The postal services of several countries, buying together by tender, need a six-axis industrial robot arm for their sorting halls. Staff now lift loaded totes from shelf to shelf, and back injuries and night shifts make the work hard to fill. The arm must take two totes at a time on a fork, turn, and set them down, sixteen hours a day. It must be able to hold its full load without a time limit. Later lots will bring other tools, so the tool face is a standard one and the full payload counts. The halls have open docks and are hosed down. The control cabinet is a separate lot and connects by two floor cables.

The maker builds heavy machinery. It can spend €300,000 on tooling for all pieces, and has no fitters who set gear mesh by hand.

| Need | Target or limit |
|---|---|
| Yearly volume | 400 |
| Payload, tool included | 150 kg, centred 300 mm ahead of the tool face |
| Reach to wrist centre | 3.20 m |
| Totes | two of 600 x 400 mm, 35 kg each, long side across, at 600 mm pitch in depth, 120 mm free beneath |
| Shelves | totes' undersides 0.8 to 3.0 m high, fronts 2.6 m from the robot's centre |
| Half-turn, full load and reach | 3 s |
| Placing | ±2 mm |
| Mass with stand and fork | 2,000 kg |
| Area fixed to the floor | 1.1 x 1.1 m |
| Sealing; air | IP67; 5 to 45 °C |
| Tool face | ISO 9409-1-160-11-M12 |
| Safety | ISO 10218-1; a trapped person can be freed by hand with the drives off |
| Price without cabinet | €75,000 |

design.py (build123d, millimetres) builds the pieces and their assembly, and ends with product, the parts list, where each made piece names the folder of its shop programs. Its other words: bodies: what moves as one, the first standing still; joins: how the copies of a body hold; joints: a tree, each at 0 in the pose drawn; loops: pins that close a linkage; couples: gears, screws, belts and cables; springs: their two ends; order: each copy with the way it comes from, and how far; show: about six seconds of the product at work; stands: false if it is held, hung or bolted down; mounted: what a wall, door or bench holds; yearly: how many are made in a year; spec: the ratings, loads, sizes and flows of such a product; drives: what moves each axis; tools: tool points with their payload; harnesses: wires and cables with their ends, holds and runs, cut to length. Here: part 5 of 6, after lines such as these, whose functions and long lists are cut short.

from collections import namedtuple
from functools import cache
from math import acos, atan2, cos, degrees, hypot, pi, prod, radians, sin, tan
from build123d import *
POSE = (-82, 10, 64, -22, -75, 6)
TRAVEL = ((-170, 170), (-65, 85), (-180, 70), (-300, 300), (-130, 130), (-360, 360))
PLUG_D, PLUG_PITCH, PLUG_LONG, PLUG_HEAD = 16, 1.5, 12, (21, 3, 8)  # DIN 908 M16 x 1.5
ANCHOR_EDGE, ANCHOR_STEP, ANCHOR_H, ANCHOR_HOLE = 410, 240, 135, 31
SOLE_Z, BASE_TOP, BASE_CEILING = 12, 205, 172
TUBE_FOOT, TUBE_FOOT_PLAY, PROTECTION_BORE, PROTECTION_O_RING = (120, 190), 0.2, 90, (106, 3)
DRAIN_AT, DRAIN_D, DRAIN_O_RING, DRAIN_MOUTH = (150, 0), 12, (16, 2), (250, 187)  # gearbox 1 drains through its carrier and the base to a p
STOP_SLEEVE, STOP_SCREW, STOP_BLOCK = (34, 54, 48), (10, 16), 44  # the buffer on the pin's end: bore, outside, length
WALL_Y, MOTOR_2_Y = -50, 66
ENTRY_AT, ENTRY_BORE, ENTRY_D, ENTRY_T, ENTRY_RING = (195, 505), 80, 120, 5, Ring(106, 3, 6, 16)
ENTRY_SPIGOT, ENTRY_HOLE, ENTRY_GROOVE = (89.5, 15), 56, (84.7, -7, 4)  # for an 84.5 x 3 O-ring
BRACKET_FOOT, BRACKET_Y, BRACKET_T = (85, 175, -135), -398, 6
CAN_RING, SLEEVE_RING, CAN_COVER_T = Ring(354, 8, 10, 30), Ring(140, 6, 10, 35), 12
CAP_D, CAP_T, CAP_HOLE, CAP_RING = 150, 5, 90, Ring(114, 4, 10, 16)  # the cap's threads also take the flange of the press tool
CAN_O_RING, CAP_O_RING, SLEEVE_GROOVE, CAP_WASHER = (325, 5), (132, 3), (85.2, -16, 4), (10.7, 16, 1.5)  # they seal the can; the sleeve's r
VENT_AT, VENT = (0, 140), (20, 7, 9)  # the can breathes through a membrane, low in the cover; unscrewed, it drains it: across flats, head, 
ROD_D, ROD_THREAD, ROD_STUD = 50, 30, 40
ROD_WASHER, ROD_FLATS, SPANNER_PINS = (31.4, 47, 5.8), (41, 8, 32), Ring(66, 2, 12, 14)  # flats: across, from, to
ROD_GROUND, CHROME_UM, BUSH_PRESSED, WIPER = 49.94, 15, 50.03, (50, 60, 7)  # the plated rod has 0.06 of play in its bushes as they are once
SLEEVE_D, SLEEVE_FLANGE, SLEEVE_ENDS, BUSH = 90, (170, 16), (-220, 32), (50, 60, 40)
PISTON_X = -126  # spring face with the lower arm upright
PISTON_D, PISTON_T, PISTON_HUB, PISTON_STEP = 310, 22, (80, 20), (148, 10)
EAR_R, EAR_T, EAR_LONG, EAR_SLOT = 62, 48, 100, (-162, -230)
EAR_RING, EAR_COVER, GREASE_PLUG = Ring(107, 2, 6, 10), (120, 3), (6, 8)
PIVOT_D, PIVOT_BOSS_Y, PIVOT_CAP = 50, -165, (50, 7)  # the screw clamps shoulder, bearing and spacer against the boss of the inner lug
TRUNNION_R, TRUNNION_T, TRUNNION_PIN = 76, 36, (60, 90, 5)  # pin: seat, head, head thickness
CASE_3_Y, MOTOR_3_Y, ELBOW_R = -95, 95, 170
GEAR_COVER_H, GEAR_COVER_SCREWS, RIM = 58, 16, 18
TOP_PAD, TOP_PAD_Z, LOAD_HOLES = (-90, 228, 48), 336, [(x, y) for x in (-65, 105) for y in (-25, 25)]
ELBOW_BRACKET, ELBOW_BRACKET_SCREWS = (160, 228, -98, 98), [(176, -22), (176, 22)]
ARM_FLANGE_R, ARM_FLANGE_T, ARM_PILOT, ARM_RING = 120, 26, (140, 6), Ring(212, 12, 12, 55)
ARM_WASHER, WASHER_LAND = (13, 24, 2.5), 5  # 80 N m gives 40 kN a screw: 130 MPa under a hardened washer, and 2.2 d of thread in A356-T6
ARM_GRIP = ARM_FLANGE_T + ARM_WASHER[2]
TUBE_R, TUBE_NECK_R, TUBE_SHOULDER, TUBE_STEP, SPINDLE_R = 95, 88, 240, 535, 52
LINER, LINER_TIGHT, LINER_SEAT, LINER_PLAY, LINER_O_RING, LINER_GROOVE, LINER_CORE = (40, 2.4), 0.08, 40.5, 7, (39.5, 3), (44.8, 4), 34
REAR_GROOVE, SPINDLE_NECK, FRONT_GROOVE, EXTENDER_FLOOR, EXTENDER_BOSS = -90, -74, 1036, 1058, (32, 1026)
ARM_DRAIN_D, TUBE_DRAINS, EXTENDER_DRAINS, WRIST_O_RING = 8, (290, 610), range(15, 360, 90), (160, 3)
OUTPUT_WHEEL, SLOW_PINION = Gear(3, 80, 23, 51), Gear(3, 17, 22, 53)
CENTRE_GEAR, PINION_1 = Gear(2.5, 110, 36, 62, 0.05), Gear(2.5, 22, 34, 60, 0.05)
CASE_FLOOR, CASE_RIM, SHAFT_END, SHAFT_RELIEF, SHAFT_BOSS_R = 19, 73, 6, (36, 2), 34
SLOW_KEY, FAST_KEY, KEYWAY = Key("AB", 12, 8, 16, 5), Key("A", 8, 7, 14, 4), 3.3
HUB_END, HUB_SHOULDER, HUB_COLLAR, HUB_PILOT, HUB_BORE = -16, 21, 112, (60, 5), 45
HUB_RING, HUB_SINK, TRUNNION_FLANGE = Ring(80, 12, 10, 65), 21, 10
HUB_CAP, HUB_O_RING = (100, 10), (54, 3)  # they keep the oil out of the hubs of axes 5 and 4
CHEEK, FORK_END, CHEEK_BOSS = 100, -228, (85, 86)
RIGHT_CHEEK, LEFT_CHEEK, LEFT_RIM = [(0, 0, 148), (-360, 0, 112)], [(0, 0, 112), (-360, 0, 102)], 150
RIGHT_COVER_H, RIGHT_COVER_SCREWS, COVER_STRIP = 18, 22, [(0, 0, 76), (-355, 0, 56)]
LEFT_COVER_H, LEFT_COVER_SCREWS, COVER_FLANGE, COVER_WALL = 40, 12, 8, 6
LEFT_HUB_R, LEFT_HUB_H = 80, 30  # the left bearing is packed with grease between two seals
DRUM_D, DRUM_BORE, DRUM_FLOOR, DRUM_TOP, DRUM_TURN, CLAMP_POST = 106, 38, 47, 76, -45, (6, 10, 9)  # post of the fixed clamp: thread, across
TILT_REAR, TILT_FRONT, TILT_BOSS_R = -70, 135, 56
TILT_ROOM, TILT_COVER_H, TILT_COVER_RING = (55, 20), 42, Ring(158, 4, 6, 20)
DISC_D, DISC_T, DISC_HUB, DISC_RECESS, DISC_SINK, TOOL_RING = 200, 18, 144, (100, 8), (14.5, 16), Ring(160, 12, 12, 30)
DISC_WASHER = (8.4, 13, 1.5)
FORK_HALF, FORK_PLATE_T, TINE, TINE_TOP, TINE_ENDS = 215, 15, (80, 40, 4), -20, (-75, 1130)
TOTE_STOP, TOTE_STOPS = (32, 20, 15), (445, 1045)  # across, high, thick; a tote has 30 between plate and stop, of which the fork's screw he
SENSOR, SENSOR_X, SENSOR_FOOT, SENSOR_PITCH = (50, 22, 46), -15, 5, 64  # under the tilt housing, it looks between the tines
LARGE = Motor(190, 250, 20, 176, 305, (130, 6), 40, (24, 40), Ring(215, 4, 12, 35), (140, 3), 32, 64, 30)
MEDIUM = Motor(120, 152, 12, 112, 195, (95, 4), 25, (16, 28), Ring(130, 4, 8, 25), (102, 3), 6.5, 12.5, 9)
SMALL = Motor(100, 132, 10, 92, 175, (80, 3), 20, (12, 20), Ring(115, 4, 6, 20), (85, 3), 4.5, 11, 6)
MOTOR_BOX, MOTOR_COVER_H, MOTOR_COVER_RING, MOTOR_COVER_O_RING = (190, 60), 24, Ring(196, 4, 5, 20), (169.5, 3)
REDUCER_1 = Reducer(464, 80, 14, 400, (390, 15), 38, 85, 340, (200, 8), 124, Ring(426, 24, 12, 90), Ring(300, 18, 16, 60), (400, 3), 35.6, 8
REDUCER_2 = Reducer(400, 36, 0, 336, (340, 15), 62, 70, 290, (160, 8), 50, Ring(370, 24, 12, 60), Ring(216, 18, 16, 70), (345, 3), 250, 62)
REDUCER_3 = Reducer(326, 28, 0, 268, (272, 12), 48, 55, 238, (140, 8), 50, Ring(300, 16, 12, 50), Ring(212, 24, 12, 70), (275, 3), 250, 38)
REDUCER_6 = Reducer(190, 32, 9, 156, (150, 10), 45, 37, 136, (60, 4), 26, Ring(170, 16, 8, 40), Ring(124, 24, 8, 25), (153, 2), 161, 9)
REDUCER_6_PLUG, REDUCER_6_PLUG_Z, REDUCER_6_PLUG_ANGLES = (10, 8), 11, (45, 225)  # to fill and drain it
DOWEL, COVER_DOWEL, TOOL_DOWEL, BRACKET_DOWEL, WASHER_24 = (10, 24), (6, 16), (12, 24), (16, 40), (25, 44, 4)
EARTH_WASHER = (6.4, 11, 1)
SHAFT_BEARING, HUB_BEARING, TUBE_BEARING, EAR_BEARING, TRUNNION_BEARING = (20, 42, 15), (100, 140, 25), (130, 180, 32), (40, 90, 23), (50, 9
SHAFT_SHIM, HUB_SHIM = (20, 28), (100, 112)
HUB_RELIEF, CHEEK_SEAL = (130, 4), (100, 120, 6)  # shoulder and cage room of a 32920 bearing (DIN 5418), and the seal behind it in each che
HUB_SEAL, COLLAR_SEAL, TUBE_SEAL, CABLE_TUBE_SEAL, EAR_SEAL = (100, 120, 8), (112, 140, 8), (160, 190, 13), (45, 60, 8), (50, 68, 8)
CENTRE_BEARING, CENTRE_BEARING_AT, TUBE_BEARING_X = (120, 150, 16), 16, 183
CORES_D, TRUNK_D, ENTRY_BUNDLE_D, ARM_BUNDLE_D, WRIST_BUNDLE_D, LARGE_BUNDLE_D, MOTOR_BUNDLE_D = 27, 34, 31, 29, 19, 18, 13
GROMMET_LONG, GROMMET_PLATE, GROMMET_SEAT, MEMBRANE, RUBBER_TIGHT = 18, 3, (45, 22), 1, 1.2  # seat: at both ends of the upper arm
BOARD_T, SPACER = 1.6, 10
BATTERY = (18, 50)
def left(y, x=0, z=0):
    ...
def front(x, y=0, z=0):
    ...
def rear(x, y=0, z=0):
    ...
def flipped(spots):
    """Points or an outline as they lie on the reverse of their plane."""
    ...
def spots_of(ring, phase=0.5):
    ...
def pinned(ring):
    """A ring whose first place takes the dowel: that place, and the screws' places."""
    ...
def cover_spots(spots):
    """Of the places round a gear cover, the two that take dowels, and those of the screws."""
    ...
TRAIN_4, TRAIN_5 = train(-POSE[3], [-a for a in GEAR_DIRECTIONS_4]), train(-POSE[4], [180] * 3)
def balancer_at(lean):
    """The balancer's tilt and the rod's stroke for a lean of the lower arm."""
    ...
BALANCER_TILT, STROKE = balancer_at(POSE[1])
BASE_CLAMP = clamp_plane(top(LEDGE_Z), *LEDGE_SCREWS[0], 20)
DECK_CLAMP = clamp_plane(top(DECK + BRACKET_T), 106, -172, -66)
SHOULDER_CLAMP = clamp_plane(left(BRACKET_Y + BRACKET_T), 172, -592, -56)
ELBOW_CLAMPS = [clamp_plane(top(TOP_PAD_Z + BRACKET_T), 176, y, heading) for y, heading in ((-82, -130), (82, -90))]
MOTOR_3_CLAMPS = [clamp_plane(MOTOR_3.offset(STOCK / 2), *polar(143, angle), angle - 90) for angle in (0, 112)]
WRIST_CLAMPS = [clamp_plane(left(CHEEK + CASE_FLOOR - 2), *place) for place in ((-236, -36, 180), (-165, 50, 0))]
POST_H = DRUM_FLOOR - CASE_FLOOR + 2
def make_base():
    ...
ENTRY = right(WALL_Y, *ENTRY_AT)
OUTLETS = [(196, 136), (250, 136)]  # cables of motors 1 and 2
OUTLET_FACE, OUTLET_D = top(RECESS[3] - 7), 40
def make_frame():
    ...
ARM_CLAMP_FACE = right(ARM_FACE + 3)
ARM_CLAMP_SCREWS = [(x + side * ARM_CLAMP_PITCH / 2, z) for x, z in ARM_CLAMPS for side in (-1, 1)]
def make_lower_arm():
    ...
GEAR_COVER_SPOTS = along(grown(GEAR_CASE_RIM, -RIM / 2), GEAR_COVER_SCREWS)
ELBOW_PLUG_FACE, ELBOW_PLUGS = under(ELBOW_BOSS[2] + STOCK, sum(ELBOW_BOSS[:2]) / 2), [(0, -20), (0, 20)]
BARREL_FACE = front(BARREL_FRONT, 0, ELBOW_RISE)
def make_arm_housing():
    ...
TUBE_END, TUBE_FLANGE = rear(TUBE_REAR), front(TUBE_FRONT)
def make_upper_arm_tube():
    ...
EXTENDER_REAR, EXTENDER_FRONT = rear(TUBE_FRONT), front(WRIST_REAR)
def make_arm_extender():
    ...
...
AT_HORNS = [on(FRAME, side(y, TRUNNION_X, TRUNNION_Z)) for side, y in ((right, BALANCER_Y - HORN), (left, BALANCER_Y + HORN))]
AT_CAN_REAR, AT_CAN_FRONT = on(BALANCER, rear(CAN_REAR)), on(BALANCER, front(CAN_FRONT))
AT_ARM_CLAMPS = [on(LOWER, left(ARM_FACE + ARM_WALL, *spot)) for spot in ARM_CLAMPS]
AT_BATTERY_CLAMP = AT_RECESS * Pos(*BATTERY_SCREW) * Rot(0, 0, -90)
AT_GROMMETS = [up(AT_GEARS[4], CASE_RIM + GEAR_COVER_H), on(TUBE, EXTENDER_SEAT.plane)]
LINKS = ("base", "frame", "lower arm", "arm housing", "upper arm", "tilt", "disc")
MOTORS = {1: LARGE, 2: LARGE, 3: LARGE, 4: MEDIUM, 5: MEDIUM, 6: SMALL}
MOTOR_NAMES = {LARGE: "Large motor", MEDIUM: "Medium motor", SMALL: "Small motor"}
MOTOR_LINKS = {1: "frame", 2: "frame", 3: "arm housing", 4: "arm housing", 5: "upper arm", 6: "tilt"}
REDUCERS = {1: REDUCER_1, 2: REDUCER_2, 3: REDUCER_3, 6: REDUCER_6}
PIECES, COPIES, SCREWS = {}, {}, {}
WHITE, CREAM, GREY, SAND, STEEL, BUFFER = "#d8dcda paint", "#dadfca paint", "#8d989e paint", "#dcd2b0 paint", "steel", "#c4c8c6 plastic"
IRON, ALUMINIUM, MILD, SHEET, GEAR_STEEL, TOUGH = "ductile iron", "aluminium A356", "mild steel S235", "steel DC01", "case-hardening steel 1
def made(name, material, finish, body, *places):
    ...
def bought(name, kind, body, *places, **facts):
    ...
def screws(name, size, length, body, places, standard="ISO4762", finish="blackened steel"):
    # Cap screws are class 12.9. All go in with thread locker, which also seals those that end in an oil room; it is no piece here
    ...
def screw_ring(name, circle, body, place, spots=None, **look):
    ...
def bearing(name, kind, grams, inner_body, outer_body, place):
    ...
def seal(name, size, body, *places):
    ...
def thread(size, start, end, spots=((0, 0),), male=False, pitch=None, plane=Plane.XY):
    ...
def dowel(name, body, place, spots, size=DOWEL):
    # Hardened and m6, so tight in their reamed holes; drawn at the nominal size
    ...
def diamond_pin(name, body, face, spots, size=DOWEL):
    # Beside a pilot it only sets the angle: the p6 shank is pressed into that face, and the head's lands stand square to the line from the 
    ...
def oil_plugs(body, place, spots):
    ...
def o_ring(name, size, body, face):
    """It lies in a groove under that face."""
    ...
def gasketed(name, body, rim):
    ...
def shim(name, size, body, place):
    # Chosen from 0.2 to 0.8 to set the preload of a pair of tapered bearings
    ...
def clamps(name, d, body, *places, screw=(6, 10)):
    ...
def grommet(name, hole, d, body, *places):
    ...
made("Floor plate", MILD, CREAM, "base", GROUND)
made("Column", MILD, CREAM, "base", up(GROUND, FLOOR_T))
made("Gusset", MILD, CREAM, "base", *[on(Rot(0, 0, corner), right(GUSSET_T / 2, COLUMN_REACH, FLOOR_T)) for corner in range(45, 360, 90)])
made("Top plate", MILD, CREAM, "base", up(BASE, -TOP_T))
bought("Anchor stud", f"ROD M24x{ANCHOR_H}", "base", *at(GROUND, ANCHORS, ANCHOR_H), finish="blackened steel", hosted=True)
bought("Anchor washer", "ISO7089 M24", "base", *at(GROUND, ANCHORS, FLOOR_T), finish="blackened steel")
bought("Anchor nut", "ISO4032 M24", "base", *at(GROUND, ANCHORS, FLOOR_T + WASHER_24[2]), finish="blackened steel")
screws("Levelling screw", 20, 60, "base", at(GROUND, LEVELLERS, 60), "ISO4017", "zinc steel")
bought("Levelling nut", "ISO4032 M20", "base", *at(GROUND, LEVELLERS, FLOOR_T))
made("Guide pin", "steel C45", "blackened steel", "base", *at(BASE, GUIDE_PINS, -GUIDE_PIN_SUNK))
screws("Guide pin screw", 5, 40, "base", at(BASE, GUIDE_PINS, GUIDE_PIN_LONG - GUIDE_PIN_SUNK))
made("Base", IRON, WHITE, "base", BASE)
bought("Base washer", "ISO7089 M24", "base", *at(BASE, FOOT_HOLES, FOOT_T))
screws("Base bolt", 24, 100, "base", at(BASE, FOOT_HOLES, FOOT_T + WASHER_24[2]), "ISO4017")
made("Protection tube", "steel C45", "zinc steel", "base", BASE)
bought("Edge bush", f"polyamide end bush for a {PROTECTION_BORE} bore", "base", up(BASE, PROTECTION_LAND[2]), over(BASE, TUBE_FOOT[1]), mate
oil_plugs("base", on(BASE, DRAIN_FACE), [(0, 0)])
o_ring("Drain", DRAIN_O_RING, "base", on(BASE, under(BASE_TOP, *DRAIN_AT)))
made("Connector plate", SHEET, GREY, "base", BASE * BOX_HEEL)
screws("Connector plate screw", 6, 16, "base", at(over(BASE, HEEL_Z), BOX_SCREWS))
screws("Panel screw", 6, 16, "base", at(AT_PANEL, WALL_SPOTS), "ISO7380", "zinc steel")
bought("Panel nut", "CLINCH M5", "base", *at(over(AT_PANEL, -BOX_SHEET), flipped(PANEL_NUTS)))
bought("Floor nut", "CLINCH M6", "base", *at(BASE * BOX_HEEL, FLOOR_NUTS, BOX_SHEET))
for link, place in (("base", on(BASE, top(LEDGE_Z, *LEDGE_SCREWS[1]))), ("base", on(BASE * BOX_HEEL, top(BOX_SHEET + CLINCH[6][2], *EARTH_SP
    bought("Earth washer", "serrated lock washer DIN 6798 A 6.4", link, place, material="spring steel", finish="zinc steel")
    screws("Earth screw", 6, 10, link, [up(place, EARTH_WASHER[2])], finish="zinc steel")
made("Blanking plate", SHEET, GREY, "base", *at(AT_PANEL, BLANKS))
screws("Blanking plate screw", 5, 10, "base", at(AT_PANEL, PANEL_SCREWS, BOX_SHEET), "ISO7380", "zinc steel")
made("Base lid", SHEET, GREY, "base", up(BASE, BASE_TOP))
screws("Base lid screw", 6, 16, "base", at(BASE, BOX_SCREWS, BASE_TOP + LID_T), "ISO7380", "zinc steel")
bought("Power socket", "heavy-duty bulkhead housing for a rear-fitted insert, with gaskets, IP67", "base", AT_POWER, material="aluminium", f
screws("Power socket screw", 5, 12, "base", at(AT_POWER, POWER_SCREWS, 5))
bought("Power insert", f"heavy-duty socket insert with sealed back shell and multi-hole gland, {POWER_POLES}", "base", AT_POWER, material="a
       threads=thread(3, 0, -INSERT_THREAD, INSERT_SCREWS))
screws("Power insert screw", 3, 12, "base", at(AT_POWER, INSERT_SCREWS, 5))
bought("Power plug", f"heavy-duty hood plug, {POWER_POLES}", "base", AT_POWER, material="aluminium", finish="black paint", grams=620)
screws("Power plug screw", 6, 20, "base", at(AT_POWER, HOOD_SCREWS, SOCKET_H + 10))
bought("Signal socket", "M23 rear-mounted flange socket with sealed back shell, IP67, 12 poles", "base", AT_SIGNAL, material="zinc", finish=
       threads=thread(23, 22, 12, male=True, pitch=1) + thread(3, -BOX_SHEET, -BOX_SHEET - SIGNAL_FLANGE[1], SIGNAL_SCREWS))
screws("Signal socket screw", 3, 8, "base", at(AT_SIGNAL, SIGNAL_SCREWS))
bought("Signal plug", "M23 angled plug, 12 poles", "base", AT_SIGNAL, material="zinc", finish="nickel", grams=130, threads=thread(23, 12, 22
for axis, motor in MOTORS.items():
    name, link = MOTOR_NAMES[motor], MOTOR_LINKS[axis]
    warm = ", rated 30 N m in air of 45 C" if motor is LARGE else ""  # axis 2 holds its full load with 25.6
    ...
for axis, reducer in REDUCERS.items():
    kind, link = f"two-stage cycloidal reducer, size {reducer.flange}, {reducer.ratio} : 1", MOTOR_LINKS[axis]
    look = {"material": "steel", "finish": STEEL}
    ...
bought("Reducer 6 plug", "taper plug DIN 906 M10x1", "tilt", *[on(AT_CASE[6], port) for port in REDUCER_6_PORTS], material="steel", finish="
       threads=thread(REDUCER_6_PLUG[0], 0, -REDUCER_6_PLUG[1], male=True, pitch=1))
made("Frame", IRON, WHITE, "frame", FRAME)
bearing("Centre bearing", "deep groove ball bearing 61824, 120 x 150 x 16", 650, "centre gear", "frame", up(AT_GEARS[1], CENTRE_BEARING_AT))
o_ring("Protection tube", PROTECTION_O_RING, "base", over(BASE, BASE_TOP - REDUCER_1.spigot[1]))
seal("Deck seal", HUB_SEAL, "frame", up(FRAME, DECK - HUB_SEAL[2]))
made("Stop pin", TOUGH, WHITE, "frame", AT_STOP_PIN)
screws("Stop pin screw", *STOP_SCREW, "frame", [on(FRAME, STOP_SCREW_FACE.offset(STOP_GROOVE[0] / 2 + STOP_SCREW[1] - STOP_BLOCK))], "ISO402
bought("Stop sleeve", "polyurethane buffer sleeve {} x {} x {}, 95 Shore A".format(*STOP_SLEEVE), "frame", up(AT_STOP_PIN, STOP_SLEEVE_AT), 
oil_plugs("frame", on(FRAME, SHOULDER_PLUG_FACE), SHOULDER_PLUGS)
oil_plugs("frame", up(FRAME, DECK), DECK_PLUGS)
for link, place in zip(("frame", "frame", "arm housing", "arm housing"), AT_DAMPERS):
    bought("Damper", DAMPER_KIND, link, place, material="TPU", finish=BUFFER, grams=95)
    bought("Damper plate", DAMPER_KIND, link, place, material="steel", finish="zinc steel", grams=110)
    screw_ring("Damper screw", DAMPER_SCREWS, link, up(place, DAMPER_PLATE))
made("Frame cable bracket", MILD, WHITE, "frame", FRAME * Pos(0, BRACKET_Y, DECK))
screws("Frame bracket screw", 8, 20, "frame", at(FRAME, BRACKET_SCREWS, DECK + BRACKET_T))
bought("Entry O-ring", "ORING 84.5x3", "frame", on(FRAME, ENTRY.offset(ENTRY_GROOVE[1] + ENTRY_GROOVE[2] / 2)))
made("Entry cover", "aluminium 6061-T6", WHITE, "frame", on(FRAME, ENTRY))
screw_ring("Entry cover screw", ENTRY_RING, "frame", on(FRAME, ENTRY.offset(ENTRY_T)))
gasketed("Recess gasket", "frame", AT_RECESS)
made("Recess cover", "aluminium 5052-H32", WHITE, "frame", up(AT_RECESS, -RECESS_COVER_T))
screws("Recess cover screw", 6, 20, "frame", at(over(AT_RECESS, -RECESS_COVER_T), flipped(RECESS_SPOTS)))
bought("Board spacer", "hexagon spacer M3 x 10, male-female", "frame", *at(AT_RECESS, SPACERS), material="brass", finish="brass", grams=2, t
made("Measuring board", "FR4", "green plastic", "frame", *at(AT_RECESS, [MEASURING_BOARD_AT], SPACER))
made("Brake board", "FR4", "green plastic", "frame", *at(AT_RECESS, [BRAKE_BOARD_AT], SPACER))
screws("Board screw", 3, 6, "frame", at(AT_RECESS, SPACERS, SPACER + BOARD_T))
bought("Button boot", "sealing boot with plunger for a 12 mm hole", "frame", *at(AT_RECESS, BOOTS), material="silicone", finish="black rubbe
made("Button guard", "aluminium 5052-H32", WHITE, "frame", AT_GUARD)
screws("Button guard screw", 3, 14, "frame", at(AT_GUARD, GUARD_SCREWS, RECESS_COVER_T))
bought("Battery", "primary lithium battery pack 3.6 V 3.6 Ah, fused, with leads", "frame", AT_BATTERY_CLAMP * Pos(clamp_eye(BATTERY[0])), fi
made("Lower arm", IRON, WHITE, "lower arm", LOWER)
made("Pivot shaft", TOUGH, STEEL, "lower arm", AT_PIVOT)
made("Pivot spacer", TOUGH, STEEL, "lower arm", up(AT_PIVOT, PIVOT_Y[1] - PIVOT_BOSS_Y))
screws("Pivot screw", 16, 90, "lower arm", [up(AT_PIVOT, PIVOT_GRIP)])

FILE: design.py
bought("Sealing cap", "sealing cap VK {} x {}, rubber on a steel shell".format(*PIVOT_CAP), "lower arm", up(AT_PIVOT, PIVOT_LONG), material="rubber NBR", finish=WHITE, grams=15)
made("Balancer housing", IRON, WHITE, "balancer", BALANCER)
made("Guide sleeve", IRON, WHITE, "balancer", AT_CAN_FRONT)
bought("Sleeve O-ring", "ORING 85x3", "balancer", up(AT_CAN_FRONT, SLEEVE_GROOVE[1] + SLEEVE_GROOVE[2] / 2))
screw_ring("Guide sleeve screw", SLEEVE_RING, "balancer", up(AT_CAN_FRONT, SLEEVE_FLANGE[1]))
bought("Rod bush", "self-lubricating bronze bush with graphite plugs, 50 E7 x 60 x 40", "balancer", up(AT_CAN_FRONT, SLEEVE_ENDS[0]), up(AT_CAN_FRONT, SLEEVE_RECESS[1] - WIPER[2] - BUSH[2]),
       material="bronze", finish="bronze", grams=300)
bought("Rod wiper", "rod wiper seal {} x {} x {}".format(*WIPER), "balancer", up(AT_CAN_FRONT, SLEEVE_RECESS[1] - WIPER[2]), material="rubber NBR", finish="black rubber")
made("Balancer cover", MILD, WHITE, "balancer", AT_CAN_REAR)
o_ring("Can", CAN_O_RING, "balancer", over(AT_CAN_REAR))
o_ring("Cap", CAP_O_RING, "balancer", up(AT_CAN_REAR, CAN_COVER_T))
bought("Can vent", "membrane vent plug M16x1.5 with sealing ring, IP68", "balancer", *at(AT_CAN_REAR, [VENT_AT], CAN_COVER_T), material="stainless steel 304", finish=STEEL, grams=18,
       threads=thread(PLUG_D, 0, -VENT[2], male=True, pitch=PLUG_PITCH))
screw_ring("Balancer cover screw", CAN_RING, "balancer", up(AT_CAN_REAR, CAN_COVER_T))
made("Balancer cap", MILD, WHITE, "balancer", up(AT_CAN_REAR, CAN_COVER_T))
bought("Cap washer", "bonded sealing washer {} x {} x {}".format(*CAP_WASHER), "balancer", *at(AT_CAN_REAR, spots_of(CAP_RING), CAN_COVER_T + CAP_T), material="steel", finish="zinc steel", grams=1)
screw_ring("Balancer cap screw", CAP_RING, "balancer", up(AT_CAN_REAR, CAN_COVER_T + CAP_T + CAP_WASHER[2]))
SPRINGS = ("Outer spring", "Middle spring", "Inner spring")
for name in SPRINGS:
    made(name, "spring steel", "black paint", "balancer", on(ROD, front(PISTON_X)))  # their ground ends press on housing and piston, and the middle one is wound left-handed
made("Piston", IRON, GREY, "rod", on(ROD, front(PISTON_X)))
made("Piston rod", TOUGH, "chrome", "rod", on(ROD, front(ROD_START)))
made("Link ear", TOUGH, WHITE, "rod", AT_EAR)
bought("Rod washer", "wedge-lock washer pair M30, {} x {} x {}".format(*ROD_WASHER), "rod", *[on(ROD, front(ROD_START + x)) for x in (-ROD_WASHER[2], ROD_LONG)], material="steel", finish="zinc steel", grams=42)
PIECES["Piston"]["threads"] = thread(ROD_THREAD, PISTON_HUB[1], -PISTON_T)
PIECES["Piston rod"]["threads"] = thread(ROD_THREAD, 0, -ROD_STUD, male=True) + thread(ROD_THREAD, ROD_LONG, ROD_LONG + ROD_STUD, male=True)
PIECES["Link ear"]["threads"] = thread(ROD_THREAD, 0, -EAR_CUTS[-1].depth, plane=EAR_CUTS[-1].plane)
bearing("Ear bearing", "spherical roller bearing 21308, 40 x 90 x 23", 750, "lower arm", "rod", up(AT_EAR, EAR_FLOOR))
made("Ear cover", "steel C45", "blackened steel", "rod", AT_EAR)
bought("Ear O-ring", "ORING 85x3", "rod", up(AT_EAR, EAR_GROOVE[1] + EAR_GROOVE[2] / 2))
seal("Ear seal", EAR_SEAL, "rod", up(AT_EAR, 1 - EAR_T / 2), up(AT_EAR, EAR_T / 2 - EAR_SEAL[2]))
screw_ring("Ear cover screw", EAR_RING, "rod", up(AT_EAR, EAR_T / 2 + EAR_COVER[1]), standard="ISO7380")
screws("Grease plug", *GREASE_PLUG, "rod", [on(AT_EAR, cut.plane.offset(-0.5)) for cut in EAR_GREASE_HOLES], "ISO4026")
made("Trunnion pin", TOUGH, WHITE, "frame", *AT_HORNS)

made("Right trunnion bracket", IRON, WHITE, "frame", AT_HORNS[0])
made("Left trunnion bracket", IRON, WHITE, "frame", over(AT_HORNS[1], TRUNNION_T))
for name, place, seen in zip(("Right", "Left"), AT_HORNS, (list, flipped)):
    screws(f"{name} bracket screw", 16, 60, "frame", at(place, seen(BRACKET_HOLES), TRUNNION_T), finish="zinc steel")
    dowel(f"{name} bracket dowel", "frame", place, seen(BRACKET_PINS), BRACKET_DOWEL)
    bearing("Trunnion bearing", "sealed spherical roller bearing BS2-2210-2RS, 50 x 90 x 28", 700, "frame", "balancer", up(place, TRUNNION_PIN_LANDS[0][1]))

# Upper arm
made("Arm housing", IRON, WHITE, "arm housing", HOUSING)
oil_plugs("arm housing", on(HOUSING, ELBOW_PLUG_FACE), ELBOW_PLUGS)
made("Elbow cable bracket", MILD, WHITE, "arm housing", up(HOUSING, TOP_PAD_Z))
screws("Elbow bracket screw", 8, 20, "arm housing", at(HOUSING, ELBOW_BRACKET_SCREWS, TOP_PAD_Z + BRACKET_T))
made("Upper arm tube", IRON, WHITE, "upper arm", TUBE)
bearing("Tube bearing", "tapered roller bearing 32926, 130 x 180 x 32", 2400, "upper arm", "arm housing", on(TUBE, front(TUBE_BEARING_X)))
seal("Tube seal", TUBE_SEAL, "arm housing", on(HOUSING, BARREL_FACE.offset(-TUBE_SEAL[2] - 2)))
made("Seal track", TOUGH, STEEL, "upper arm", on(TUBE, rear(TUBE_SHOULDER)))
made("Cable tube", TOUGH, STEEL, "upper arm", AT_HUB[4])
made("Cable liner", "HDPE", "black plastic", "upper arm", on(TUBE, front(LINER_START)))
bought("Liner O-ring", "ORING {}x{}".format(*LINER_O_RING), "upper arm", *[on(TUBE, front(x + LINER_GROOVE[1] / 2)) for x in (REAR_GROOVE, FRONT_GROOVE)])
seal("Cable tube seal", CABLE_TUBE_SEAL, "arm housing", up(AT_GEARS[4], CASE_RIM + 2))
made("Arm extender", ALUMINIUM, WHITE, "upper arm", TUBE)
for name, plane in (("Extender", TUBE_FLANGE), ("Wrist", EXTENDER_FRONT)):
    bought(f"{name} washer", "ISO7089 M12", "upper arm", *at(on(TUBE, plane), pinned(ARM_RING)[1], -ARM_GRIP), finish=WHITE)
    screw_ring(f"{name} screw", ARM_RING, "upper arm", over(on(TUBE, plane), -ARM_GRIP), flipped(pinned(ARM_RING)[1]), finish=WHITE)
    diamond_pin(f"{name} dowel", "upper arm", over(on(TUBE, plane)), flipped(pinned(ARM_RING)[0]))

# Gear trains of axes 4 and 5
HUB_KIND, SHAFT_KIND = "tapered roller bearing 32920, 100 x 140 x 25", "tapered roller bearing 32004, 20 x 42 x 15"
for axis, shafts, spots, plugs, plug_face in ((4, TRAIN_4, GEAR_COVER_SPOTS, GEAR_COVER_4_PLUGS, GEAR_COVER_H - 2), (5, TRAIN_5, RIGHT_COVER_SPOTS, GEAR_COVER_5_PLUGS, RIGHT_COVER_H - 2)):
    case, driven, rim, (slow, fast, _) = LINKS[axis - 1], LINKS[axis], up(AT_GEARS[axis], CASE_RIM), AT_SHAFTS[axis]
    made("Output wheel", GEAR_STEEL, STEEL, driven, AT_HUB[axis])
    bearing(f"Hub {axis} bearing", HUB_KIND, 1150, driven, case, up(AT_HUB[axis], HUB_SHOULDER - HUB_BEARING[2]))
    shim("Hub shim", HUB_SHIM, driven, up(AT_HUB[axis], HUB_SHOULDER))
    screw_ring(f"Hub {axis} screw", HUB_RING, driven, up(AT_HUB[axis], OUTPUT_WHEEL.end - HUB_SINK), pinned(HUB_RING)[1])
    diamond_pin(f"Hub {axis} dowel", driven, up(AT_HUB[axis], HUB_END), pinned(HUB_RING)[0])
    for pace, place, key, seat in (("Slow", slow, SLOW_KEY, SLOW_KEYSEAT), ("Fast", fast, FAST_KEY, FAST_KEYSEAT)):
        body = f"{pace.lower()} shaft {axis}"
        made(f"{pace} shaft", GEAR_STEEL, STEEL, body, place)
        made(f"{pace} wheel", GEAR_STEEL, STEEL, body, place)
        bought(f"{pace} key", "parallel key DIN 6885 {} {} x {} x {}".format(*key), body, on(place, seat.plane), material="steel C45", finish=STEEL)
        shim(f"{pace} shim", SHAFT_SHIM, body, up(place, CASE_RIM))
        for *_, end in JOURNALS:
            bearing(f"{pace} {axis} bearing", SHAFT_KIND, 100, body, case, up(place, end - SHAFT_BEARING[2]))
    made("Motor pinion", GEAR_STEEL, STEEL, f"rotor {axis}", AT_PINION[axis])
    made(f"Gear cover {axis}", ALUMINIUM, WHITE, case, rim)
    screws(f"Gear cover {axis} screw", 6, 20, case, at(rim, cover_spots(spots)[1], COVER_FLANGE))
    dowel(f"Gear cover {axis} dowel", case, rim, cover_spots(spots)[0], COVER_DOWEL)
    oil_plugs(case, up(rim, plug_face), plugs)
made("Pinion 1", GEAR_STEEL, STEEL, "rotor 1", AT_PINION[1])
o_ring("Hub", HUB_O_RING, "upper arm", up(AT_HUB[4], HUB_END - HUB_PILOT[1]))
bought("Hub cap", "sealing cap VK {} x {}, rubber on a steel shell".format(*HUB_CAP), "tilt", up(AT_HUB[5], CAP_FLOOR), material="rubber NBR", finish="black rubber", grams=70)

# Wrist and fork
made("Wrist housing", ALUMINIUM, WHITE, "upper arm", WRIST)
o_ring("Wrist", WRIST_O_RING, "upper arm", on(WRIST, WRIST_FACE))
gasketed("Wrist gasket", "upper arm", on(WRIST, left(LEFT_RIM)))
made("Wrist cover", ALUMINIUM, WHITE, "upper arm", on(WRIST, left(LEFT_RIM)))
screws("Wrist cover screw", 6, 20, "upper arm", at(on(WRIST, left(LEFT_RIM)), LEFT_COVER_SPOTS, COVER_FLANGE))
seal("Hub seal", CHEEK_SEAL, "upper arm", *[up(place, CHEEK_BOSS[1] - CHEEK) for place in (AT_GEARS[5], AT_LEFT_WALL)])
seal("Collar seal", COLLAR_SEAL, "upper arm", up(AT_LEFT_WALL, LEFT_HUB_H - COLLAR_SEAL[2]))
made("Tilt housing", IRON, WHITE, "tilt", TILT)
gasketed("Tilt gasket", "tilt", on(TILT, rear(TILT_REAR)))
made("Tilt cover", ALUMINIUM, WHITE, "tilt", on(TILT, rear(TILT_REAR)))
screw_ring("Tilt cover screw", TILT_COVER_RING, "tilt", on(TILT, rear(TILT_REAR - COVER_FLANGE)))
made("Wrist trunnion", TOUGH, STEEL, "tilt", AT_TRUNNION)
bearing("Left hub bearing", HUB_KIND, 1150, "tilt", "upper arm", up(AT_TRUNNION, HUB_SHOULDER - HUB_BEARING[2]))
shim("Hub shim", HUB_SHIM, "tilt", up(AT_TRUNNION, HUB_SHOULDER))
screw_ring("Left hub screw", HUB_RING, "tilt", up(AT_TRUNNION, HUB_SHOULDER + TRUNNION_FLANGE), pinned(HUB_RING)[1])
diamond_pin("Left hub dowel", "tilt", up(AT_TRUNNION, HUB_END), pinned(HUB_RING)[0])
made("Turning disc", TOUGH, "nickel", "disc", FLANGE)
bought("Disc washer", "hardened washer 8.4 x 13 x 1.5", "disc", *at(FLANGE, spots_of(REDUCER_6.out_ring), -DISC_SINK[1]), material="steel", finish=STEEL, grams=1)
made("Fork plate", "structural steel S355", SAND, "disc", FLANGE)
made("Fork pilot", "steel C45", "blackened steel", "disc", FLANGE)
made("Tine", MILD, SAND, "disc", *[FLANGE * Pos(side * FORK_HALF, TINE_TOP - TINE[0] / 2, TINE_ENDS[0]) * Rot(0, 0, -side * 90) for side in (-1, 1)])
made("Tote stop", MILD, SAND, "disc", *[FLANGE * Pos(side * (FORK_HALF + TINE[1] / 2), TINE_TOP, z) for side in (-1, 1) for z in TOTE_STOPS])
screw_ring("Fork screw", TOOL_RING, "disc", up(FLANGE, FORK_PLATE_T), FORK_SCREWS)
diamond_pin("Fork dowel", "disc", over(FLANGE), flipped(pinned(TOOL_RING)[0]), TOOL_DOWEL)
bought("Tote sensor", "photoelectric sensor 24 V, 1.5 m, with lead", "tilt", on(TILT, SENSOR_PAD), material="PBT-GF30", finish="black plastic", grams=70)
screws("Tote sensor screw", 5, 16, "tilt", at(on(TILT, SENSOR_PAD), SENSOR_SCREWS, SENSOR_FOOT))
bought("Tool socket", "M12 panel socket, 4 poles, with lead", "upper arm", on(WRIST, TOOL_SOCKET), material="brass", finish="nickel", grams=20, threads=thread(PLUG_D, 0, -14, male=True, pitch=PLUG_PITCH))

# What holds the harness
clamps("Base clamp", CORES_D, "base", on(BASE, BASE_CLAMP))
clamps("Trunk clamp", TRUNK_D, "frame", on(FRAME, DECK_CLAMP))
clamps("Bracket clamp", ARM_BUNDLE_D, "frame", on(FRAME, SHOULDER_CLAMP))
clamps("Bracket clamp", ARM_BUNDLE_D, "arm housing", *[on(HOUSING, plane) for plane in ELBOW_CLAMPS])
clamps("Loop clamp", WRIST_BUNDLE_D, "arm housing", *[on(HOUSING, plane) for plane in MOTOR_3_CLAMPS])
clamps("Battery clamp", BATTERY[0], "frame", AT_BATTERY_CLAMP, screw=(3, 8))
bought("Clamp post", f"hexagon spacer M{CLAMP_POST[0]} x {POST_H}, male-female", "upper arm", on(WRIST, WRIST_CLAMPS[1]), material="steel", finish="zinc steel", grams=19,
       threads=thread(CLAMP_POST[0], 0, -CLAMP_POST[2], male=True) + thread(CLAMP_POST[0], POST_H, POST_H - CLAMP_POST[2] - 3))
clamps("Wrist clamp", MOTOR_BUNDLE_D, "upper arm", *[on(WRIST, plane.offset(high)) for plane, high in zip(WRIST_CLAMPS, (0, POST_H))], screw=(6, 12))
made("Cable drum", "aluminium 6061-T6", "aluminium", "tilt", AT_TRUNNION)
clamps("Drum clamp", MOTOR_BUNDLE_D, "tilt", *at(AT_TRUNNION, pinned(HUB_RING)[0], DRUM_FLOOR), screw=DRUM_SCREW[2:])
bought("Arm clamp", f"split stand-off cable clamp {ARM_BUNDLE_D} mm with M8 inserts", "lower arm", *AT_ARM_CLAMPS, material="PA6-GF30", finish="black plastic", grams=130, threads=thread(8, 0, ARM_CLAMP_FOOT, ARM_CLAMP_HOLES))
screws("Arm clamp screw", 8, 20, "lower arm", at(on(LOWER, ARM_CLAMP_FACE), ARM_CLAMP_SCREWS))
grommet("Entry grommet", ENTRY_HOLE, ENTRY_BUNDLE_D, "frame", on(FRAME, ENTRY.offset(ENTRY_T)))
grommet("Outlet grommet", OUTLET_D, LARGE_BUNDLE_D, "frame", *at(on(FRAME, OUTLET_FACE), OUTLETS))
for link, place in zip(LINKS[3:], AT_GROMMETS):
    grommet("Tube grommet", GROMMET_SEAT[0], WRIST_BUNDLE_D, link, place)


def places(name):
    return [place for _, place in COPIES[name]]


def copies(name, piece):
    return [place * piece for place in places(name)]


def screwed(name):
    return copies(name, make_screw(*SCREWS[name]))


if __name__ == "__main__":
    assembly = Compound(children=[
        *copies("Floor plate", make_floor_plate()),  # Floor plate
        *copies("Column", make_column()),  # Column
        *copies("Gusset", make_gusset()),  # Gusset
        *copies("Top plate", make_top_plate()),  # Top plate
        *copies("Anchor stud", make_stud(24, ANCHOR_H)),  # Anchor stud
        *copies("Anchor washer", make_ring(*WASHER_24)),  # Anchor washer
        *copies("Anchor nut", make_nut(24)),  # Anchor nut
        *screwed("Levelling screw"),  # Levelling screw
        *copies("Levelling nut", make_nut(20)),  # Levelling nut
        *copies("Guide pin", make_guide_pin()),  # Guide pin
        *screwed("Guide pin screw"),  # Guide pin screw
        *copies("Base", make_base()),  # Base
        *copies("Base washer", make_ring(*WASHER_24)),  # Base washer
        *screwed("Base bolt"),  # Base bolt
        *copies("Protection tube", make_protection_tube()),  # Protection tube
        *copies("Edge bush", make_edge_bush()),  # Edge bush
        *copies("Drain O-ring", make_o_ring(*DRAIN_O_RING)),  # Drain O-ring
        *copies("Connector plate", make_connector_plate()),  # Connector plate
        *screwed("Connector plate screw"),  # Connector plate screw
        *screwed("Panel screw"),  # Panel screw
        *copies("Panel nut", make_clinch_nut(5)),  # Panel nut
        *copies("Floor nut", make_clinch_nut(6)),  # Floor nut
        *screwed("Earth screw"),  # Earth screw
        *copies("Earth washer", make_ring(*EARTH_WASHER)),  # Earth washer
        *copies("Blanking plate", make_blanking_plate()),  # Blanking plate
        *screwed("Blanking plate screw"),  # Blanking plate screw
        *copies("Base lid", make_base_lid()),  # Base lid
        *screwed("Base lid screw"),  # Base lid screw
        *copies("Power socket", make_power_socket()),  # Power socket
        *screwed("Power socket screw"),  # Power socket screw
        *copies("Power insert", make_power_insert()),  # Power insert
        *screwed("Power insert screw"),  # Power insert screw
        *copies("Power plug", make_power_plug()),  # Power plug
        *screwed("Power plug screw"),  # Power plug screw
        *copies("Signal socket", make_signal_socket()),  # Signal socket
        *screwed("Signal socket screw"),  # Signal socket screw
        *copies("Signal plug", make_signal_plug()),  # Signal plug
        *copies("Large motor stator", make_motor_stator(LARGE)),  # Large motor stator
        *copies("Large motor rotor", make_motor_rotor(LARGE)),  # Large motor rotor
        *copies("Large motor brake", make_motor_brake(LARGE)),  # Large motor brake
        *copies("Large motor resolver", make_motor_resolver(LARGE)),  # Large motor resolver
        *copies("Large motor O-ring", make_o_ring(*LARGE.o_ring)),  # Large motor O-ring
        *screwed("Motor 1 screw"),  # Motor 1 screw
        *copies("Motor cover O-ring", make_o_ring(*MOTOR_COVER_O_RING)),  # Motor cover O-ring
        *copies("Motor cover", make_motor_cover()),  # Motor cover
        *screwed("Motor 1 cover screw"),  # Motor 1 cover screw
        *screwed("Motor 2 screw"),  # Motor 2 screw
        *screwed("Motor 2 cover screw"),  # Motor 2 cover screw
        *screwed("Motor 3 screw"),  # Motor 3 screw
        *screwed("Motor 3 cover screw"),  # Motor 3 cover screw
        *copies("Medium motor stator", make_motor_stator(MEDIUM)),  # Medium motor stator
        *copies("Medium motor rotor", make_motor_rotor(MEDIUM)),  # Medium motor rotor
        *copies("Medium motor brake", make_motor_brake(MEDIUM)),  # Medium motor brake
        *copies("Medium motor resolver", make_motor_resolver(MEDIUM)),  # Medium motor resolver
        *copies("Medium motor O-ring", make_o_ring(*MEDIUM.o_ring)),  # Medium motor O-ring
        *screwed("Motor 4 screw"),  # Motor 4 screw
        *screwed("Motor 5 screw"),  # Motor 5 screw

        *copies("Small motor stator", make_motor_stator(SMALL)),  # Small motor stator
        *copies("Small motor rotor", make_motor_rotor(SMALL)),  # Small motor rotor
        *copies("Small motor brake", make_motor_brake(SMALL)),  # Small motor brake
        *copies("Small motor resolver", make_motor_resolver(SMALL)),  # Small motor resolver
        *copies("Small motor O-ring", make_o_ring(*SMALL.o_ring)),  # Small motor O-ring
        *screwed("Motor 6 screw"),  # Motor 6 screw
        *copies("Reducer 1 case", make_reducer_case(REDUCER_1)),  # Reducer 1 case
        *copies("Reducer 1 carrier", make_reducer_carrier(REDUCER_1)),  # Reducer 1 carrier
        *copies("Reducer 1 main bearing", make_main_bearing(REDUCER_1)),  # Reducer 1 main bearing
        *copies("Reducer 1 input gear", make_centre_gear()),  # Reducer 1 input gear
        *copies("Case 1 O-ring", make_o_ring(*REDUCER_1.o_ring)),  # Case 1 O-ring
        *screwed("Case 1 screw"),  # Case 1 screw
        *screwed("Carrier 1 screw"),  # Carrier 1 screw
        *copies("Case 1 dowel", make_diamond_pin(*DOWEL)),  # Case 1 dowel
        *copies("Carrier 1 dowel", make_diamond_pin(*DOWEL)),  # Carrier 1 dowel
        *copies("Reducer 2 case", make_reducer_case(REDUCER_2)),  # Reducer 2 case
        *copies("Reducer 2 carrier", make_reducer_carrier(REDUCER_2)),  # Reducer 2 carrier
        *copies("Reducer 2 main bearing", make_main_bearing(REDUCER_2)),  # Reducer 2 main bearing
        *copies("Reducer 2 input gear", make_input_gear(REDUCER_2, LARGE, MOTOR_2_Y - WALL_Y)),  # Reducer 2 input gear
        *copies("Case 2 O-ring", make_o_ring(*REDUCER_2.o_ring)),  # Case 2 O-ring
        *screwed("Case 2 screw"),  # Case 2 screw
        *screwed("Carrier 2 screw"),  # Carrier 2 screw
        *copies("Case 2 dowel", make_diamond_pin(*DOWEL)),  # Case 2 dowel
        *copies("Carrier 2 dowel", make_diamond_pin(*DOWEL)),  # Carrier 2 dowel
        *copies("Reducer 3 case", make_reducer_case(REDUCER_3)),  # Reducer 3 case
        *copies("Reducer 3 carrier", make_reducer_carrier(REDUCER_3)),  # Reducer 3 carrier
        *copies("Reducer 3 main bearing", make_main_bearing(REDUCER_3)),  # Reducer 3 main bearing
        *copies("Reducer 3 input gear", make_input_gear(REDUCER_3, LARGE, MOTOR_3_Y - CASE_3_Y)),  # Reducer 3 input gear
        *copies("Case 3 O-ring", make_o_ring(*REDUCER_3.o_ring)),  # Case 3 O-ring
        *screwed("Case 3 screw"),  # Case 3 screw
        *screwed("Carrier 3 screw"),  # Carrier 3 screw
        *copies("Case 3 dowel", make_diamond_pin(*DOWEL)),  # Case 3 dowel
        *copies("Carrier 3 dowel", make_diamond_pin(*DOWEL)),  # Carrier 3 dowel
        *copies("Reducer 6 case", make_reducer_case(REDUCER_6)),  # Reducer 6 case
        *copies("Reducer 6 carrier", make_reducer_carrier(REDUCER_6)),  # Reducer 6 carrier
        *copies("Reducer 6 main bearing", make_main_bearing(REDUCER_6)),  # Reducer 6 main bearing
        *copies("Reducer 6 input gear", make_input_gear(REDUCER_6, SMALL, REDUCER_6.back)),  # Reducer 6 input gear
        *copies("Case 6 O-ring", make_o_ring(*REDUCER_6.o_ring)),  # Case 6 O-ring
        *screwed("Case 6 screw"),  # Case 6 screw
        *screwed("Carrier 6 screw"),  # Carrier 6 screw
        *copies("Case 6 dowel", make_diamond_pin(*DOWEL)),  # Case 6 dowel
        *copies("Carrier 6 dowel", make_diamond_pin(*DOWEL)),  # Carrier 6 dowel
        *copies("Reducer 6 plug", make_screw("ISO4026", *REDUCER_6_PLUG)),  # Reducer 6 plug
        *copies("Frame", make_frame()),  # Frame
        *copies("Centre bearing inner ring", make_inner_ring(*CENTRE_BEARING)),  # Centre bearing inner ring
        *copies("Centre bearing outer ring", make_outer_ring(*CENTRE_BEARING)),  # Centre bearing outer ring
        *copies("Protection tube O-ring", make_o_ring(*PROTECTION_O_RING)),  # Protection tube O-ring
        *copies("Deck seal", make_seal(*HUB_SEAL)),  # Deck seal
        *copies("Stop pin", make_stop_pin()),  # Stop pin
        *copies("Stop sleeve", make_ring(*STOP_SLEEVE)),  # Stop sleeve
        *screwed("Stop pin screw"),  # Stop pin screw
        *copies("Oil plug", make_oil_plug()),  # Oil plug
        *copies("Damper", make_damper()),  # Damper
        *copies("Damper plate", make_damper_plate()),  # Damper plate
        *screwed("Damper screw"),  # Damper screw
        *copies("Frame cable bracket", make_frame_cable_bracket()),  # Frame cable bracket
        *screwed("Frame bracket screw"),  # Frame bracket screw
        *copies("Entry O-ring", make_o_ring(84.5, 3)),  # Entry O-ring
        *copies("Entry cover", make_entry_cover()),  # Entry cover
        *screwed("Entry cover screw"),  # Entry cover screw
        *copies("Recess gasket", make_recess_gasket()),  # Recess gasket
        *copies("Recess cover", make_recess_cover()),  # Recess cover
        *screwed("Recess cover screw"),  # Recess cover screw
        *copies("Board spacer", make_spacer(3, 5.5, 4, SPACER)),  # Board spacer
        *copies("Measuring board", make_measuring_board()),  # Measuring board
        *copies("Brake board", make_brake_board()),  # Brake board
        *screwed("Board screw"),  # Board screw
        *copies("Button boot", make_button_boot()),  # Button boot
        *copies("Button guard", make_button_guard()),  # Button guard
        *screwed("Button guard screw"),  # Button guard screw
        *copies("Battery", make_battery()),  # Battery
        *copies("Lower arm", make_lower_arm()),  # Lower arm
        *copies("Pivot shaft", make_pivot_shaft()),  # Pivot shaft
        *copies("Pivot spacer", make_pivot_spacer()),  # Pivot spacer
        *screwed("Pivot screw"),  # Pivot screw
        *copies("Sealing cap", make_sealing_cap(*PIVOT_CAP)),  # Sealing cap
        *copies("Balancer housing", make_balancer_housing()),  # Balancer housing
        *copies("Guide sleeve", make_guide_sleeve()),  # Guide sleeve
        *copies("Sleeve O-ring", make_o_ring(85, 3)),  # Sleeve O-ring
        *screwed("Guide sleeve screw"),  # Guide sleeve screw
        *copies("Rod bush", make_rod_bush()),  # Rod bush
        *copies("Rod wiper", make_seal(*WIPER)),  # Rod wiper
        *copies("Balancer cover", make_balancer_cover()),  # Balancer cover
        *copies("Can O-ring", make_o_ring(*CAN_O_RING)),  # Can O-ring
        *copies("Cap O-ring", make_o_ring(*CAP_O_RING)),  # Cap O-ring
        *copies("Can vent", make_vent()),  # Can vent
        *screwed("Balancer cover screw"),  # Balancer cover screw
        *copies("Balancer cap", make_balancer_cap()),  # Balancer cap
        *copies("Cap washer", make_ring(*CAP_WASHER)),  # Cap washer
        *screwed("Balancer cap screw"),  # Balancer cap screw
        *copies("Outer spring", make_outer_spring()),  # Outer spring
        *copies("Middle spring", make_middle_spring()),  # Middle spring
        *copies("Inner spring", make_inner_spring()),  # Inner spring
        *copies("Piston", make_piston()),  # Piston
        *copies("Piston rod", make_piston_rod()),  # Piston rod
        *copies("Rod washer", make_ring(*ROD_WASHER)),  # Rod washer
        *copies("Link ear", make_link_ear()),  # Link ear
        *copies("Ear bearing inner ring", make_inner_ring(*EAR_BEARING)),  # Ear bearing inner ring
        *copies("Ear bearing outer ring", make_outer_ring(*EAR_BEARING)),  # Ear bearing outer ring
        *copies("Ear cover", make_ear_cover()),  # Ear cover
        *copies("Ear O-ring", make_o_ring(85, 3)),  # Ear O-ring
        *copies("Ear seal", make_seal(*EAR_SEAL)),  # Ear seal
        *screwed("Ear cover screw"),  # Ear cover screw
        *screwed("Grease plug"),  # Grease plug
        *copies("Trunnion pin", make_trunnion_pin()),  # Trunnion pin
        *copies("Right trunnion bracket", make_right_trunnion_bracket()),  # Right trunnion bracket
        *copies("Left trunnion bracket", make_left_trunnion_bracket()),  # Left trunnion bracket
        *screwed("Right bracket screw"),  # Right bracket screw
        *copies("Right bracket dowel", make_dowel(*BRACKET_DOWEL)),  # Right bracket dowel
        *copies("Trunnion bearing inner ring", make_inner_ring(*TRUNNION_BEARING)),  # Trunnion bearing inner ring
        *copies("Trunnion bearing outer ring", make_outer_ring(*TRUNNION_BEARING)),  # Trunnion bearing outer ring
        *screwed("Left bracket screw"),  # Left bracket screw
        *copies("Left bracket dowel", make_dowel(*BRACKET_DOWEL)),  # Left bracket dowel
        *copies("Arm housing", make_arm_housing()),  # Arm housing
        *copies("Elbow cable bracket", make_elbow_cable_bracket()),  # Elbow cable bracket
        *screwed("Elbow bracket screw"),  # Elbow bracket screw
        *copies("Upper arm tube", make_upper_arm_tube()),  # Upper arm tube
        *copies("Tube bearing inner ring", make_inner_ring(*TUBE_BEARING)),  # Tube bearing inner ring
        *copies("Tube bearing outer ring", make_outer_ring(*TUBE_BEARING)),  # Tube bearing outer ring
        *copies("Tube seal", make_seal(*TUBE_SEAL)),  # Tube seal
        *copies("Seal track", make_seal_track()),  # Seal track
        *copies("Cable tube", make_cable_tube()),  # Cable tube
        *copies("Cable liner", make_cable_liner()),  # Cable liner
        *copies("Liner O-ring", make_o_ring(*LINER_O_RING)),  # Liner O-ring
        *copies("Cable tube seal", make_seal(*CABLE_TUBE_SEAL)),  # Cable tube seal
        *copies("Arm extender", make_arm_extender()),  # Arm extender
        *screwed("Extender screw"),  # Extender screw
        *copies("Extender washer", make_ring(*ARM_WASHER)),  # Extender washer
        *copies("Extender dowel", make_diamond_pin(*DOWEL)),  # Extender dowel
        *screwed("Wrist screw"),  # Wrist screw
        *copies("Wrist washer", make_ring(*ARM_WASHER)),  # Wrist washer
        *copies("Wrist dowel", make_diamond_pin(*DOWEL)),  # Wrist dowel
        *copies("Output wheel", make_output_wheel()),  # Output wheel
        *copies("Hub 4 bearing inner ring", make_inner_ring(*HUB_BEARING)),  # Hub 4 bearing inner ring
        *copies("Hub 4 bearing outer ring", make_outer_ring(*HUB_BEARING)),  # Hub 4 bearing outer ring
        *copies("Hub shim", make_shim(*HUB_SHIM)),  # Hub shim
        *screwed("Hub 4 screw"),  # Hub 4 screw
        *copies("Hub 4 dowel", make_diamond_pin(*DOWEL)),  # Hub 4 dowel
        *copies("Slow shaft", make_slow_shaft()),  # Slow shaft
        *copies("Slow wheel", make_slow_wheel()),  # Slow wheel
        *copies("Slow key", make_key(SLOW_KEY)),  # Slow key
        *copies("Slow shim", make_shim(*SHAFT_SHIM)),  # Slow shim
        *copies("Slow 4 bearing inner ring", make_inner_ring(*SHAFT_BEARING)),  # Slow 4 bearing inner ring
        *copies("Slow 4 bearing outer ring", make_outer_ring(*SHAFT_BEARING)),  # Slow 4 bearing outer ring
        *copies("Fast shaft", make_fast_shaft()),  # Fast shaft
        *copies("Fast wheel", make_fast_wheel()),  # Fast wheel
        *copies("Fast key", make_key(FAST_KEY)),  # Fast key
        *copies("Fast shim", make_shim(*SHAFT_SHIM)),  # Fast shim
        *copies("Fast 4 bearing inner ring", make_inner_ring(*SHAFT_BEARING)),  # Fast 4 bearing inner ring
        *copies("Fast 4 bearing outer ring", make_outer_ring(*SHAFT_BEARING)),  # Fast 4 bearing outer ring
        *copies("Motor pinion", make_motor_pinion()),  # Motor pinion
        *copies("Gear cover 4", make_gear_cover_4()),  # Gear cover 4
        *screwed("Gear cover 4 screw"),  # Gear cover 4 screw
        *copies("Gear cover 4 dowel", make_dowel(*COVER_DOWEL)),  # Gear cover 4 dowel
        *copies("Hub 5 bearing inner ring", make_inner_ring(*HUB_BEARING)),  # Hub 5 bearing inner ring
        *copies("Hub 5 bearing outer ring", make_outer_ring(*HUB_BEARING)),  # Hub 5 bearing outer ring
        *screwed("Hub 5 screw"),  # Hub 5 screw
        *copies("Hub 5 dowel", make_diamond_pin(*DOWEL)),  # Hub 5 dowel
        *copies("Slow 5 bearing inner ring", make_inner_ring(*SHAFT_BEARING)),  # Slow 5 bearing inner ring
        *copies("Slow 5 bearing outer ring", make_outer_ring(*SHAFT_BEARING)),  # Slow 5 bearing outer ring
        *copies("Fast 5 bearing inner ring", make_inner_ring(*SHAFT_BEARING)),  # Fast 5 bearing inner ring
        *copies("Fast 5 bearing outer ring", make_outer_ring(*SHAFT_BEARING)),  # Fast 5 bearing outer ring
        *copies("Gear cover 5", make_gear_cover_5()),  # Gear cover 5
        *screwed("Gear cover 5 screw"),  # Gear cover 5 screw
        *copies("Gear cover 5 dowel", make_dowel(*COVER_DOWEL)),  # Gear cover 5 dowel
        *copies("Pinion 1", make_pinion_1()),  # Pinion 1
        *copies("Hub O-ring", make_o_ring(*HUB_O_RING)),  # Hub O-ring
        *copies("Hub cap", make_sealing_cap(*HUB_CAP)),  # Hub cap
        *copies("Wrist housing", make_wrist_housing()),  # Wrist housing
        *copies("Wrist O-ring", make_o_ring(*WRIST_O_RING)),  # Wrist O-ring
        *copies("Wrist gasket", make_wrist_gasket()),  # Wrist gasket
        *copies("Wrist cover", make_wrist_cover()),  # Wrist cover
        *screwed("Wrist cover screw"),  # Wrist cover screw
        *copies("Hub seal", make_seal(*CHEEK_SEAL)),  # Hub seal
        *copies("Collar seal", make_seal(*COLLAR_SEAL)),  # Collar seal
        *copies("Tilt housing", make_tilt_housing()),  # Tilt housing
        *copies("Tilt gasket", make_tilt_gasket()),  # Tilt gasket
        *copies("Tilt cover", make_tilt_cover()),  # Tilt cover
        *screwed("Tilt cover screw"),  # Tilt cover screw
        *copies("Wrist trunnion", make_wrist_trunnion()),  # Wrist trunnion
        *copies("Left hub bearing inner ring", make_inner_ring(*HUB_BEARING)),  # Left hub bearing inner ring
        *copies("Left hub bearing outer ring", make_outer_ring(*HUB_BEARING)),  # Left hub bearing outer ring
        *screwed("Left hub screw"),  # Left hub screw
        *copies("Left hub dowel", make_diamond_pin(*DOWEL)),  # Left hub dowel
        *copies("Turning disc", make_turning_disc()),  # Turning disc
        *copies("Disc washer", make_ring(*DISC_WASHER)),  # Disc washer
        *copies("Fork plate", make_fork_plate()),  # Fork plate
        *copies("Fork pilot", make_fork_pilot()),  # Fork pilot
        *copies("Tine", make_tine()),  # Tine
        *copies("Tote stop", make_tote_stop()),  # Tote stop
        *screwed("Fork screw"),  # Fork screw
        *copies("Fork dowel", make_diamond_pin(*TOOL_DOWEL)),  # Fork dowel
        *copies("Tote sensor", make_tote_sensor()),  # Tote sensor
        *screwed("Tote sensor screw"),  # Tote sensor screw
        *copies("Tool socket", make_tool_socket()),  # Tool socket
        *copies("Base clamp", make_clamp(CORES_D)),  # Base clamp
        *screwed("Base clamp screw"),  # Base clamp screw
        *copies("Trunk clamp", make_clamp(TRUNK_D)),  # Trunk clamp
        *screwed("Trunk clamp screw"),  # Trunk clamp screw
        *copies("Bracket clamp", make_clamp(ARM_BUNDLE_D)),  # Bracket clamp
        *screwed("Bracket clamp screw"),  # Bracket clamp screw
        *copies("Loop clamp", make_clamp(WRIST_BUNDLE_D)),  # Loop clamp
        *screwed("Loop clamp screw"),  # Loop clamp screw
        *copies("Battery clamp", make_clamp(BATTERY[0], 3)),  # Battery clamp
        *screwed("Battery clamp screw"),  # Battery clamp screw
        *copies("Clamp post", make_spacer(*CLAMP_POST, POST_H)),  # Clamp post
        *copies("Wrist clamp", make_clamp(MOTOR_BUNDLE_D)),  # Wrist clamp
        *screwed("Wrist clamp screw"),  # Wrist clamp screw
        *copies("Cable drum", make_cable_drum()),  # Cable drum
        *copies("Drum clamp", make_clamp(MOTOR_BUNDLE_D)),  # Drum clamp
        *screwed("Drum clamp screw"),  # Drum clamp screw
        *copies("Arm clamp", make_arm_clamp()),  # Arm clamp
        *screwed("Arm clamp screw"),  # Arm clamp screw
        *copies("Entry grommet", make_grommet(ENTRY_HOLE, ENTRY_BUNDLE_D)),  # Entry grommet
        *copies("Entry grommet clamp", make_grommet_clamp(ENTRY_HOLE, ENTRY_BUNDLE_D)),  # Entry grommet clamp
        *copies("Outlet grommet", make_grommet(OUTLET_D, LARGE_BUNDLE_D)),  # Outlet grommet
        *copies("Outlet grommet clamp", make_grommet_clamp(OUTLET_D, LARGE_BUNDLE_D)),  # Outlet grommet clamp
        *copies("Tube grommet", make_grommet(GROMMET_SEAT[0], WRIST_BUNDLE_D)),  # Tube grommet
        *copies("Tube grommet clamp", make_grommet_clamp(GROMMET_SEAT[0], WRIST_BUNDLE_D)),  # Tube grommet clamp
    ])

# ---------------------------------------------------------------- motion


def point(place, x=0, y=0, z=0):
    return [round(v, 4) for v in (place * Pos(x, y, z)).position]


def way(place, x=0, y=0, z=1):
    return [round(v, 7) for v in ((place * Pos(x, y, z)).position - place.position).normalized()]


def hinge(name, fixed, moving, place, axis=(0, 0, 1), **more):
    return {"name": name, "type": "hinge", "on": fixed, "moves": moving, "at": point(place), "axis": way(place, *axis), **more}


def motor_copy(axis, part):
    motor = MOTORS[axis]
    return f"{MOTOR_NAMES[motor]} {part}-{sum(MOTORS[k] is motor for k in range(1, axis + 1))}"


AXES = ((BASE * Pos(0, 0, BASE_TOP), (0, 0, 1)), (LOWER, (0, 1, 0)), (HOUSING, (0, 1, 0)), (TUBE, (1, 0, 0)), (TILT, (0, 1, 0)), (FLANGE, (0, 0, 1)))
# The ranges are the controller's; the stop pin and the dampers stand just beyond them.
JOINTS = [hinge(f"axis {k + 1}", LINKS[k], LINKS[k + 1], *AXES[k], range=[end - POSE[k] for end in TRAVEL[k]]) for k in range(6)]
JOINTS += [hinge(f"rotor {k}", MOTOR_LINKS[k], f"rotor {k}", AT_PINION[k]) for k in MOTORS]
JOINTS += [hinge(f"{pace} shaft {k}", LINKS[k - 1], f"{pace} shaft {k}", place) for k in (4, 5) for pace, place in zip(("slow", "fast"), AT_SHAFTS[k])]
JOINTS += [
    hinge("centre gear", "frame", "centre gear", AT_GEARS[1]),
    hinge("balancer", "frame", "balancer", BALANCER, (0, 1, 0)),
    # The rod has no stops of its own: the crank of axis 2 ends its travel
    {"name": "rod", "type": "slide", "on": "balancer", "moves": "rod", "at": point(AT_CAN_FRONT), "axis": way(AT_CAN_FRONT), "range": [-STROKE, balancer_at(TRAVEL[1][1])[1] - STROKE]},
]


def mesh(follows, drive, wheel, pinion, *between):
    return {"follows": follows, "drive": drive, "ratio": -wheel.teeth / pinion.teeth, "between": list(between)}


def reduction(follows, axis, sense):
    return {"follows": follows, "drive": f"axis {axis}", "ratio": sense * REDUCERS[axis].ratio, "between": [f"Reducer {axis} input gear-1", f"Reducer {axis} carrier-1"], "unit": True}


COUPLES = [reduction("centre gear", 1, 1), reduction("rotor 2", 2, -1), reduction("rotor 3", 3, 1), reduction("rotor 6", 6, 1),
           mesh("rotor 1", "centre gear", CENTRE_GEAR, PINION_1, "Pinion 1-1", "Reducer 1 input gear-1")]
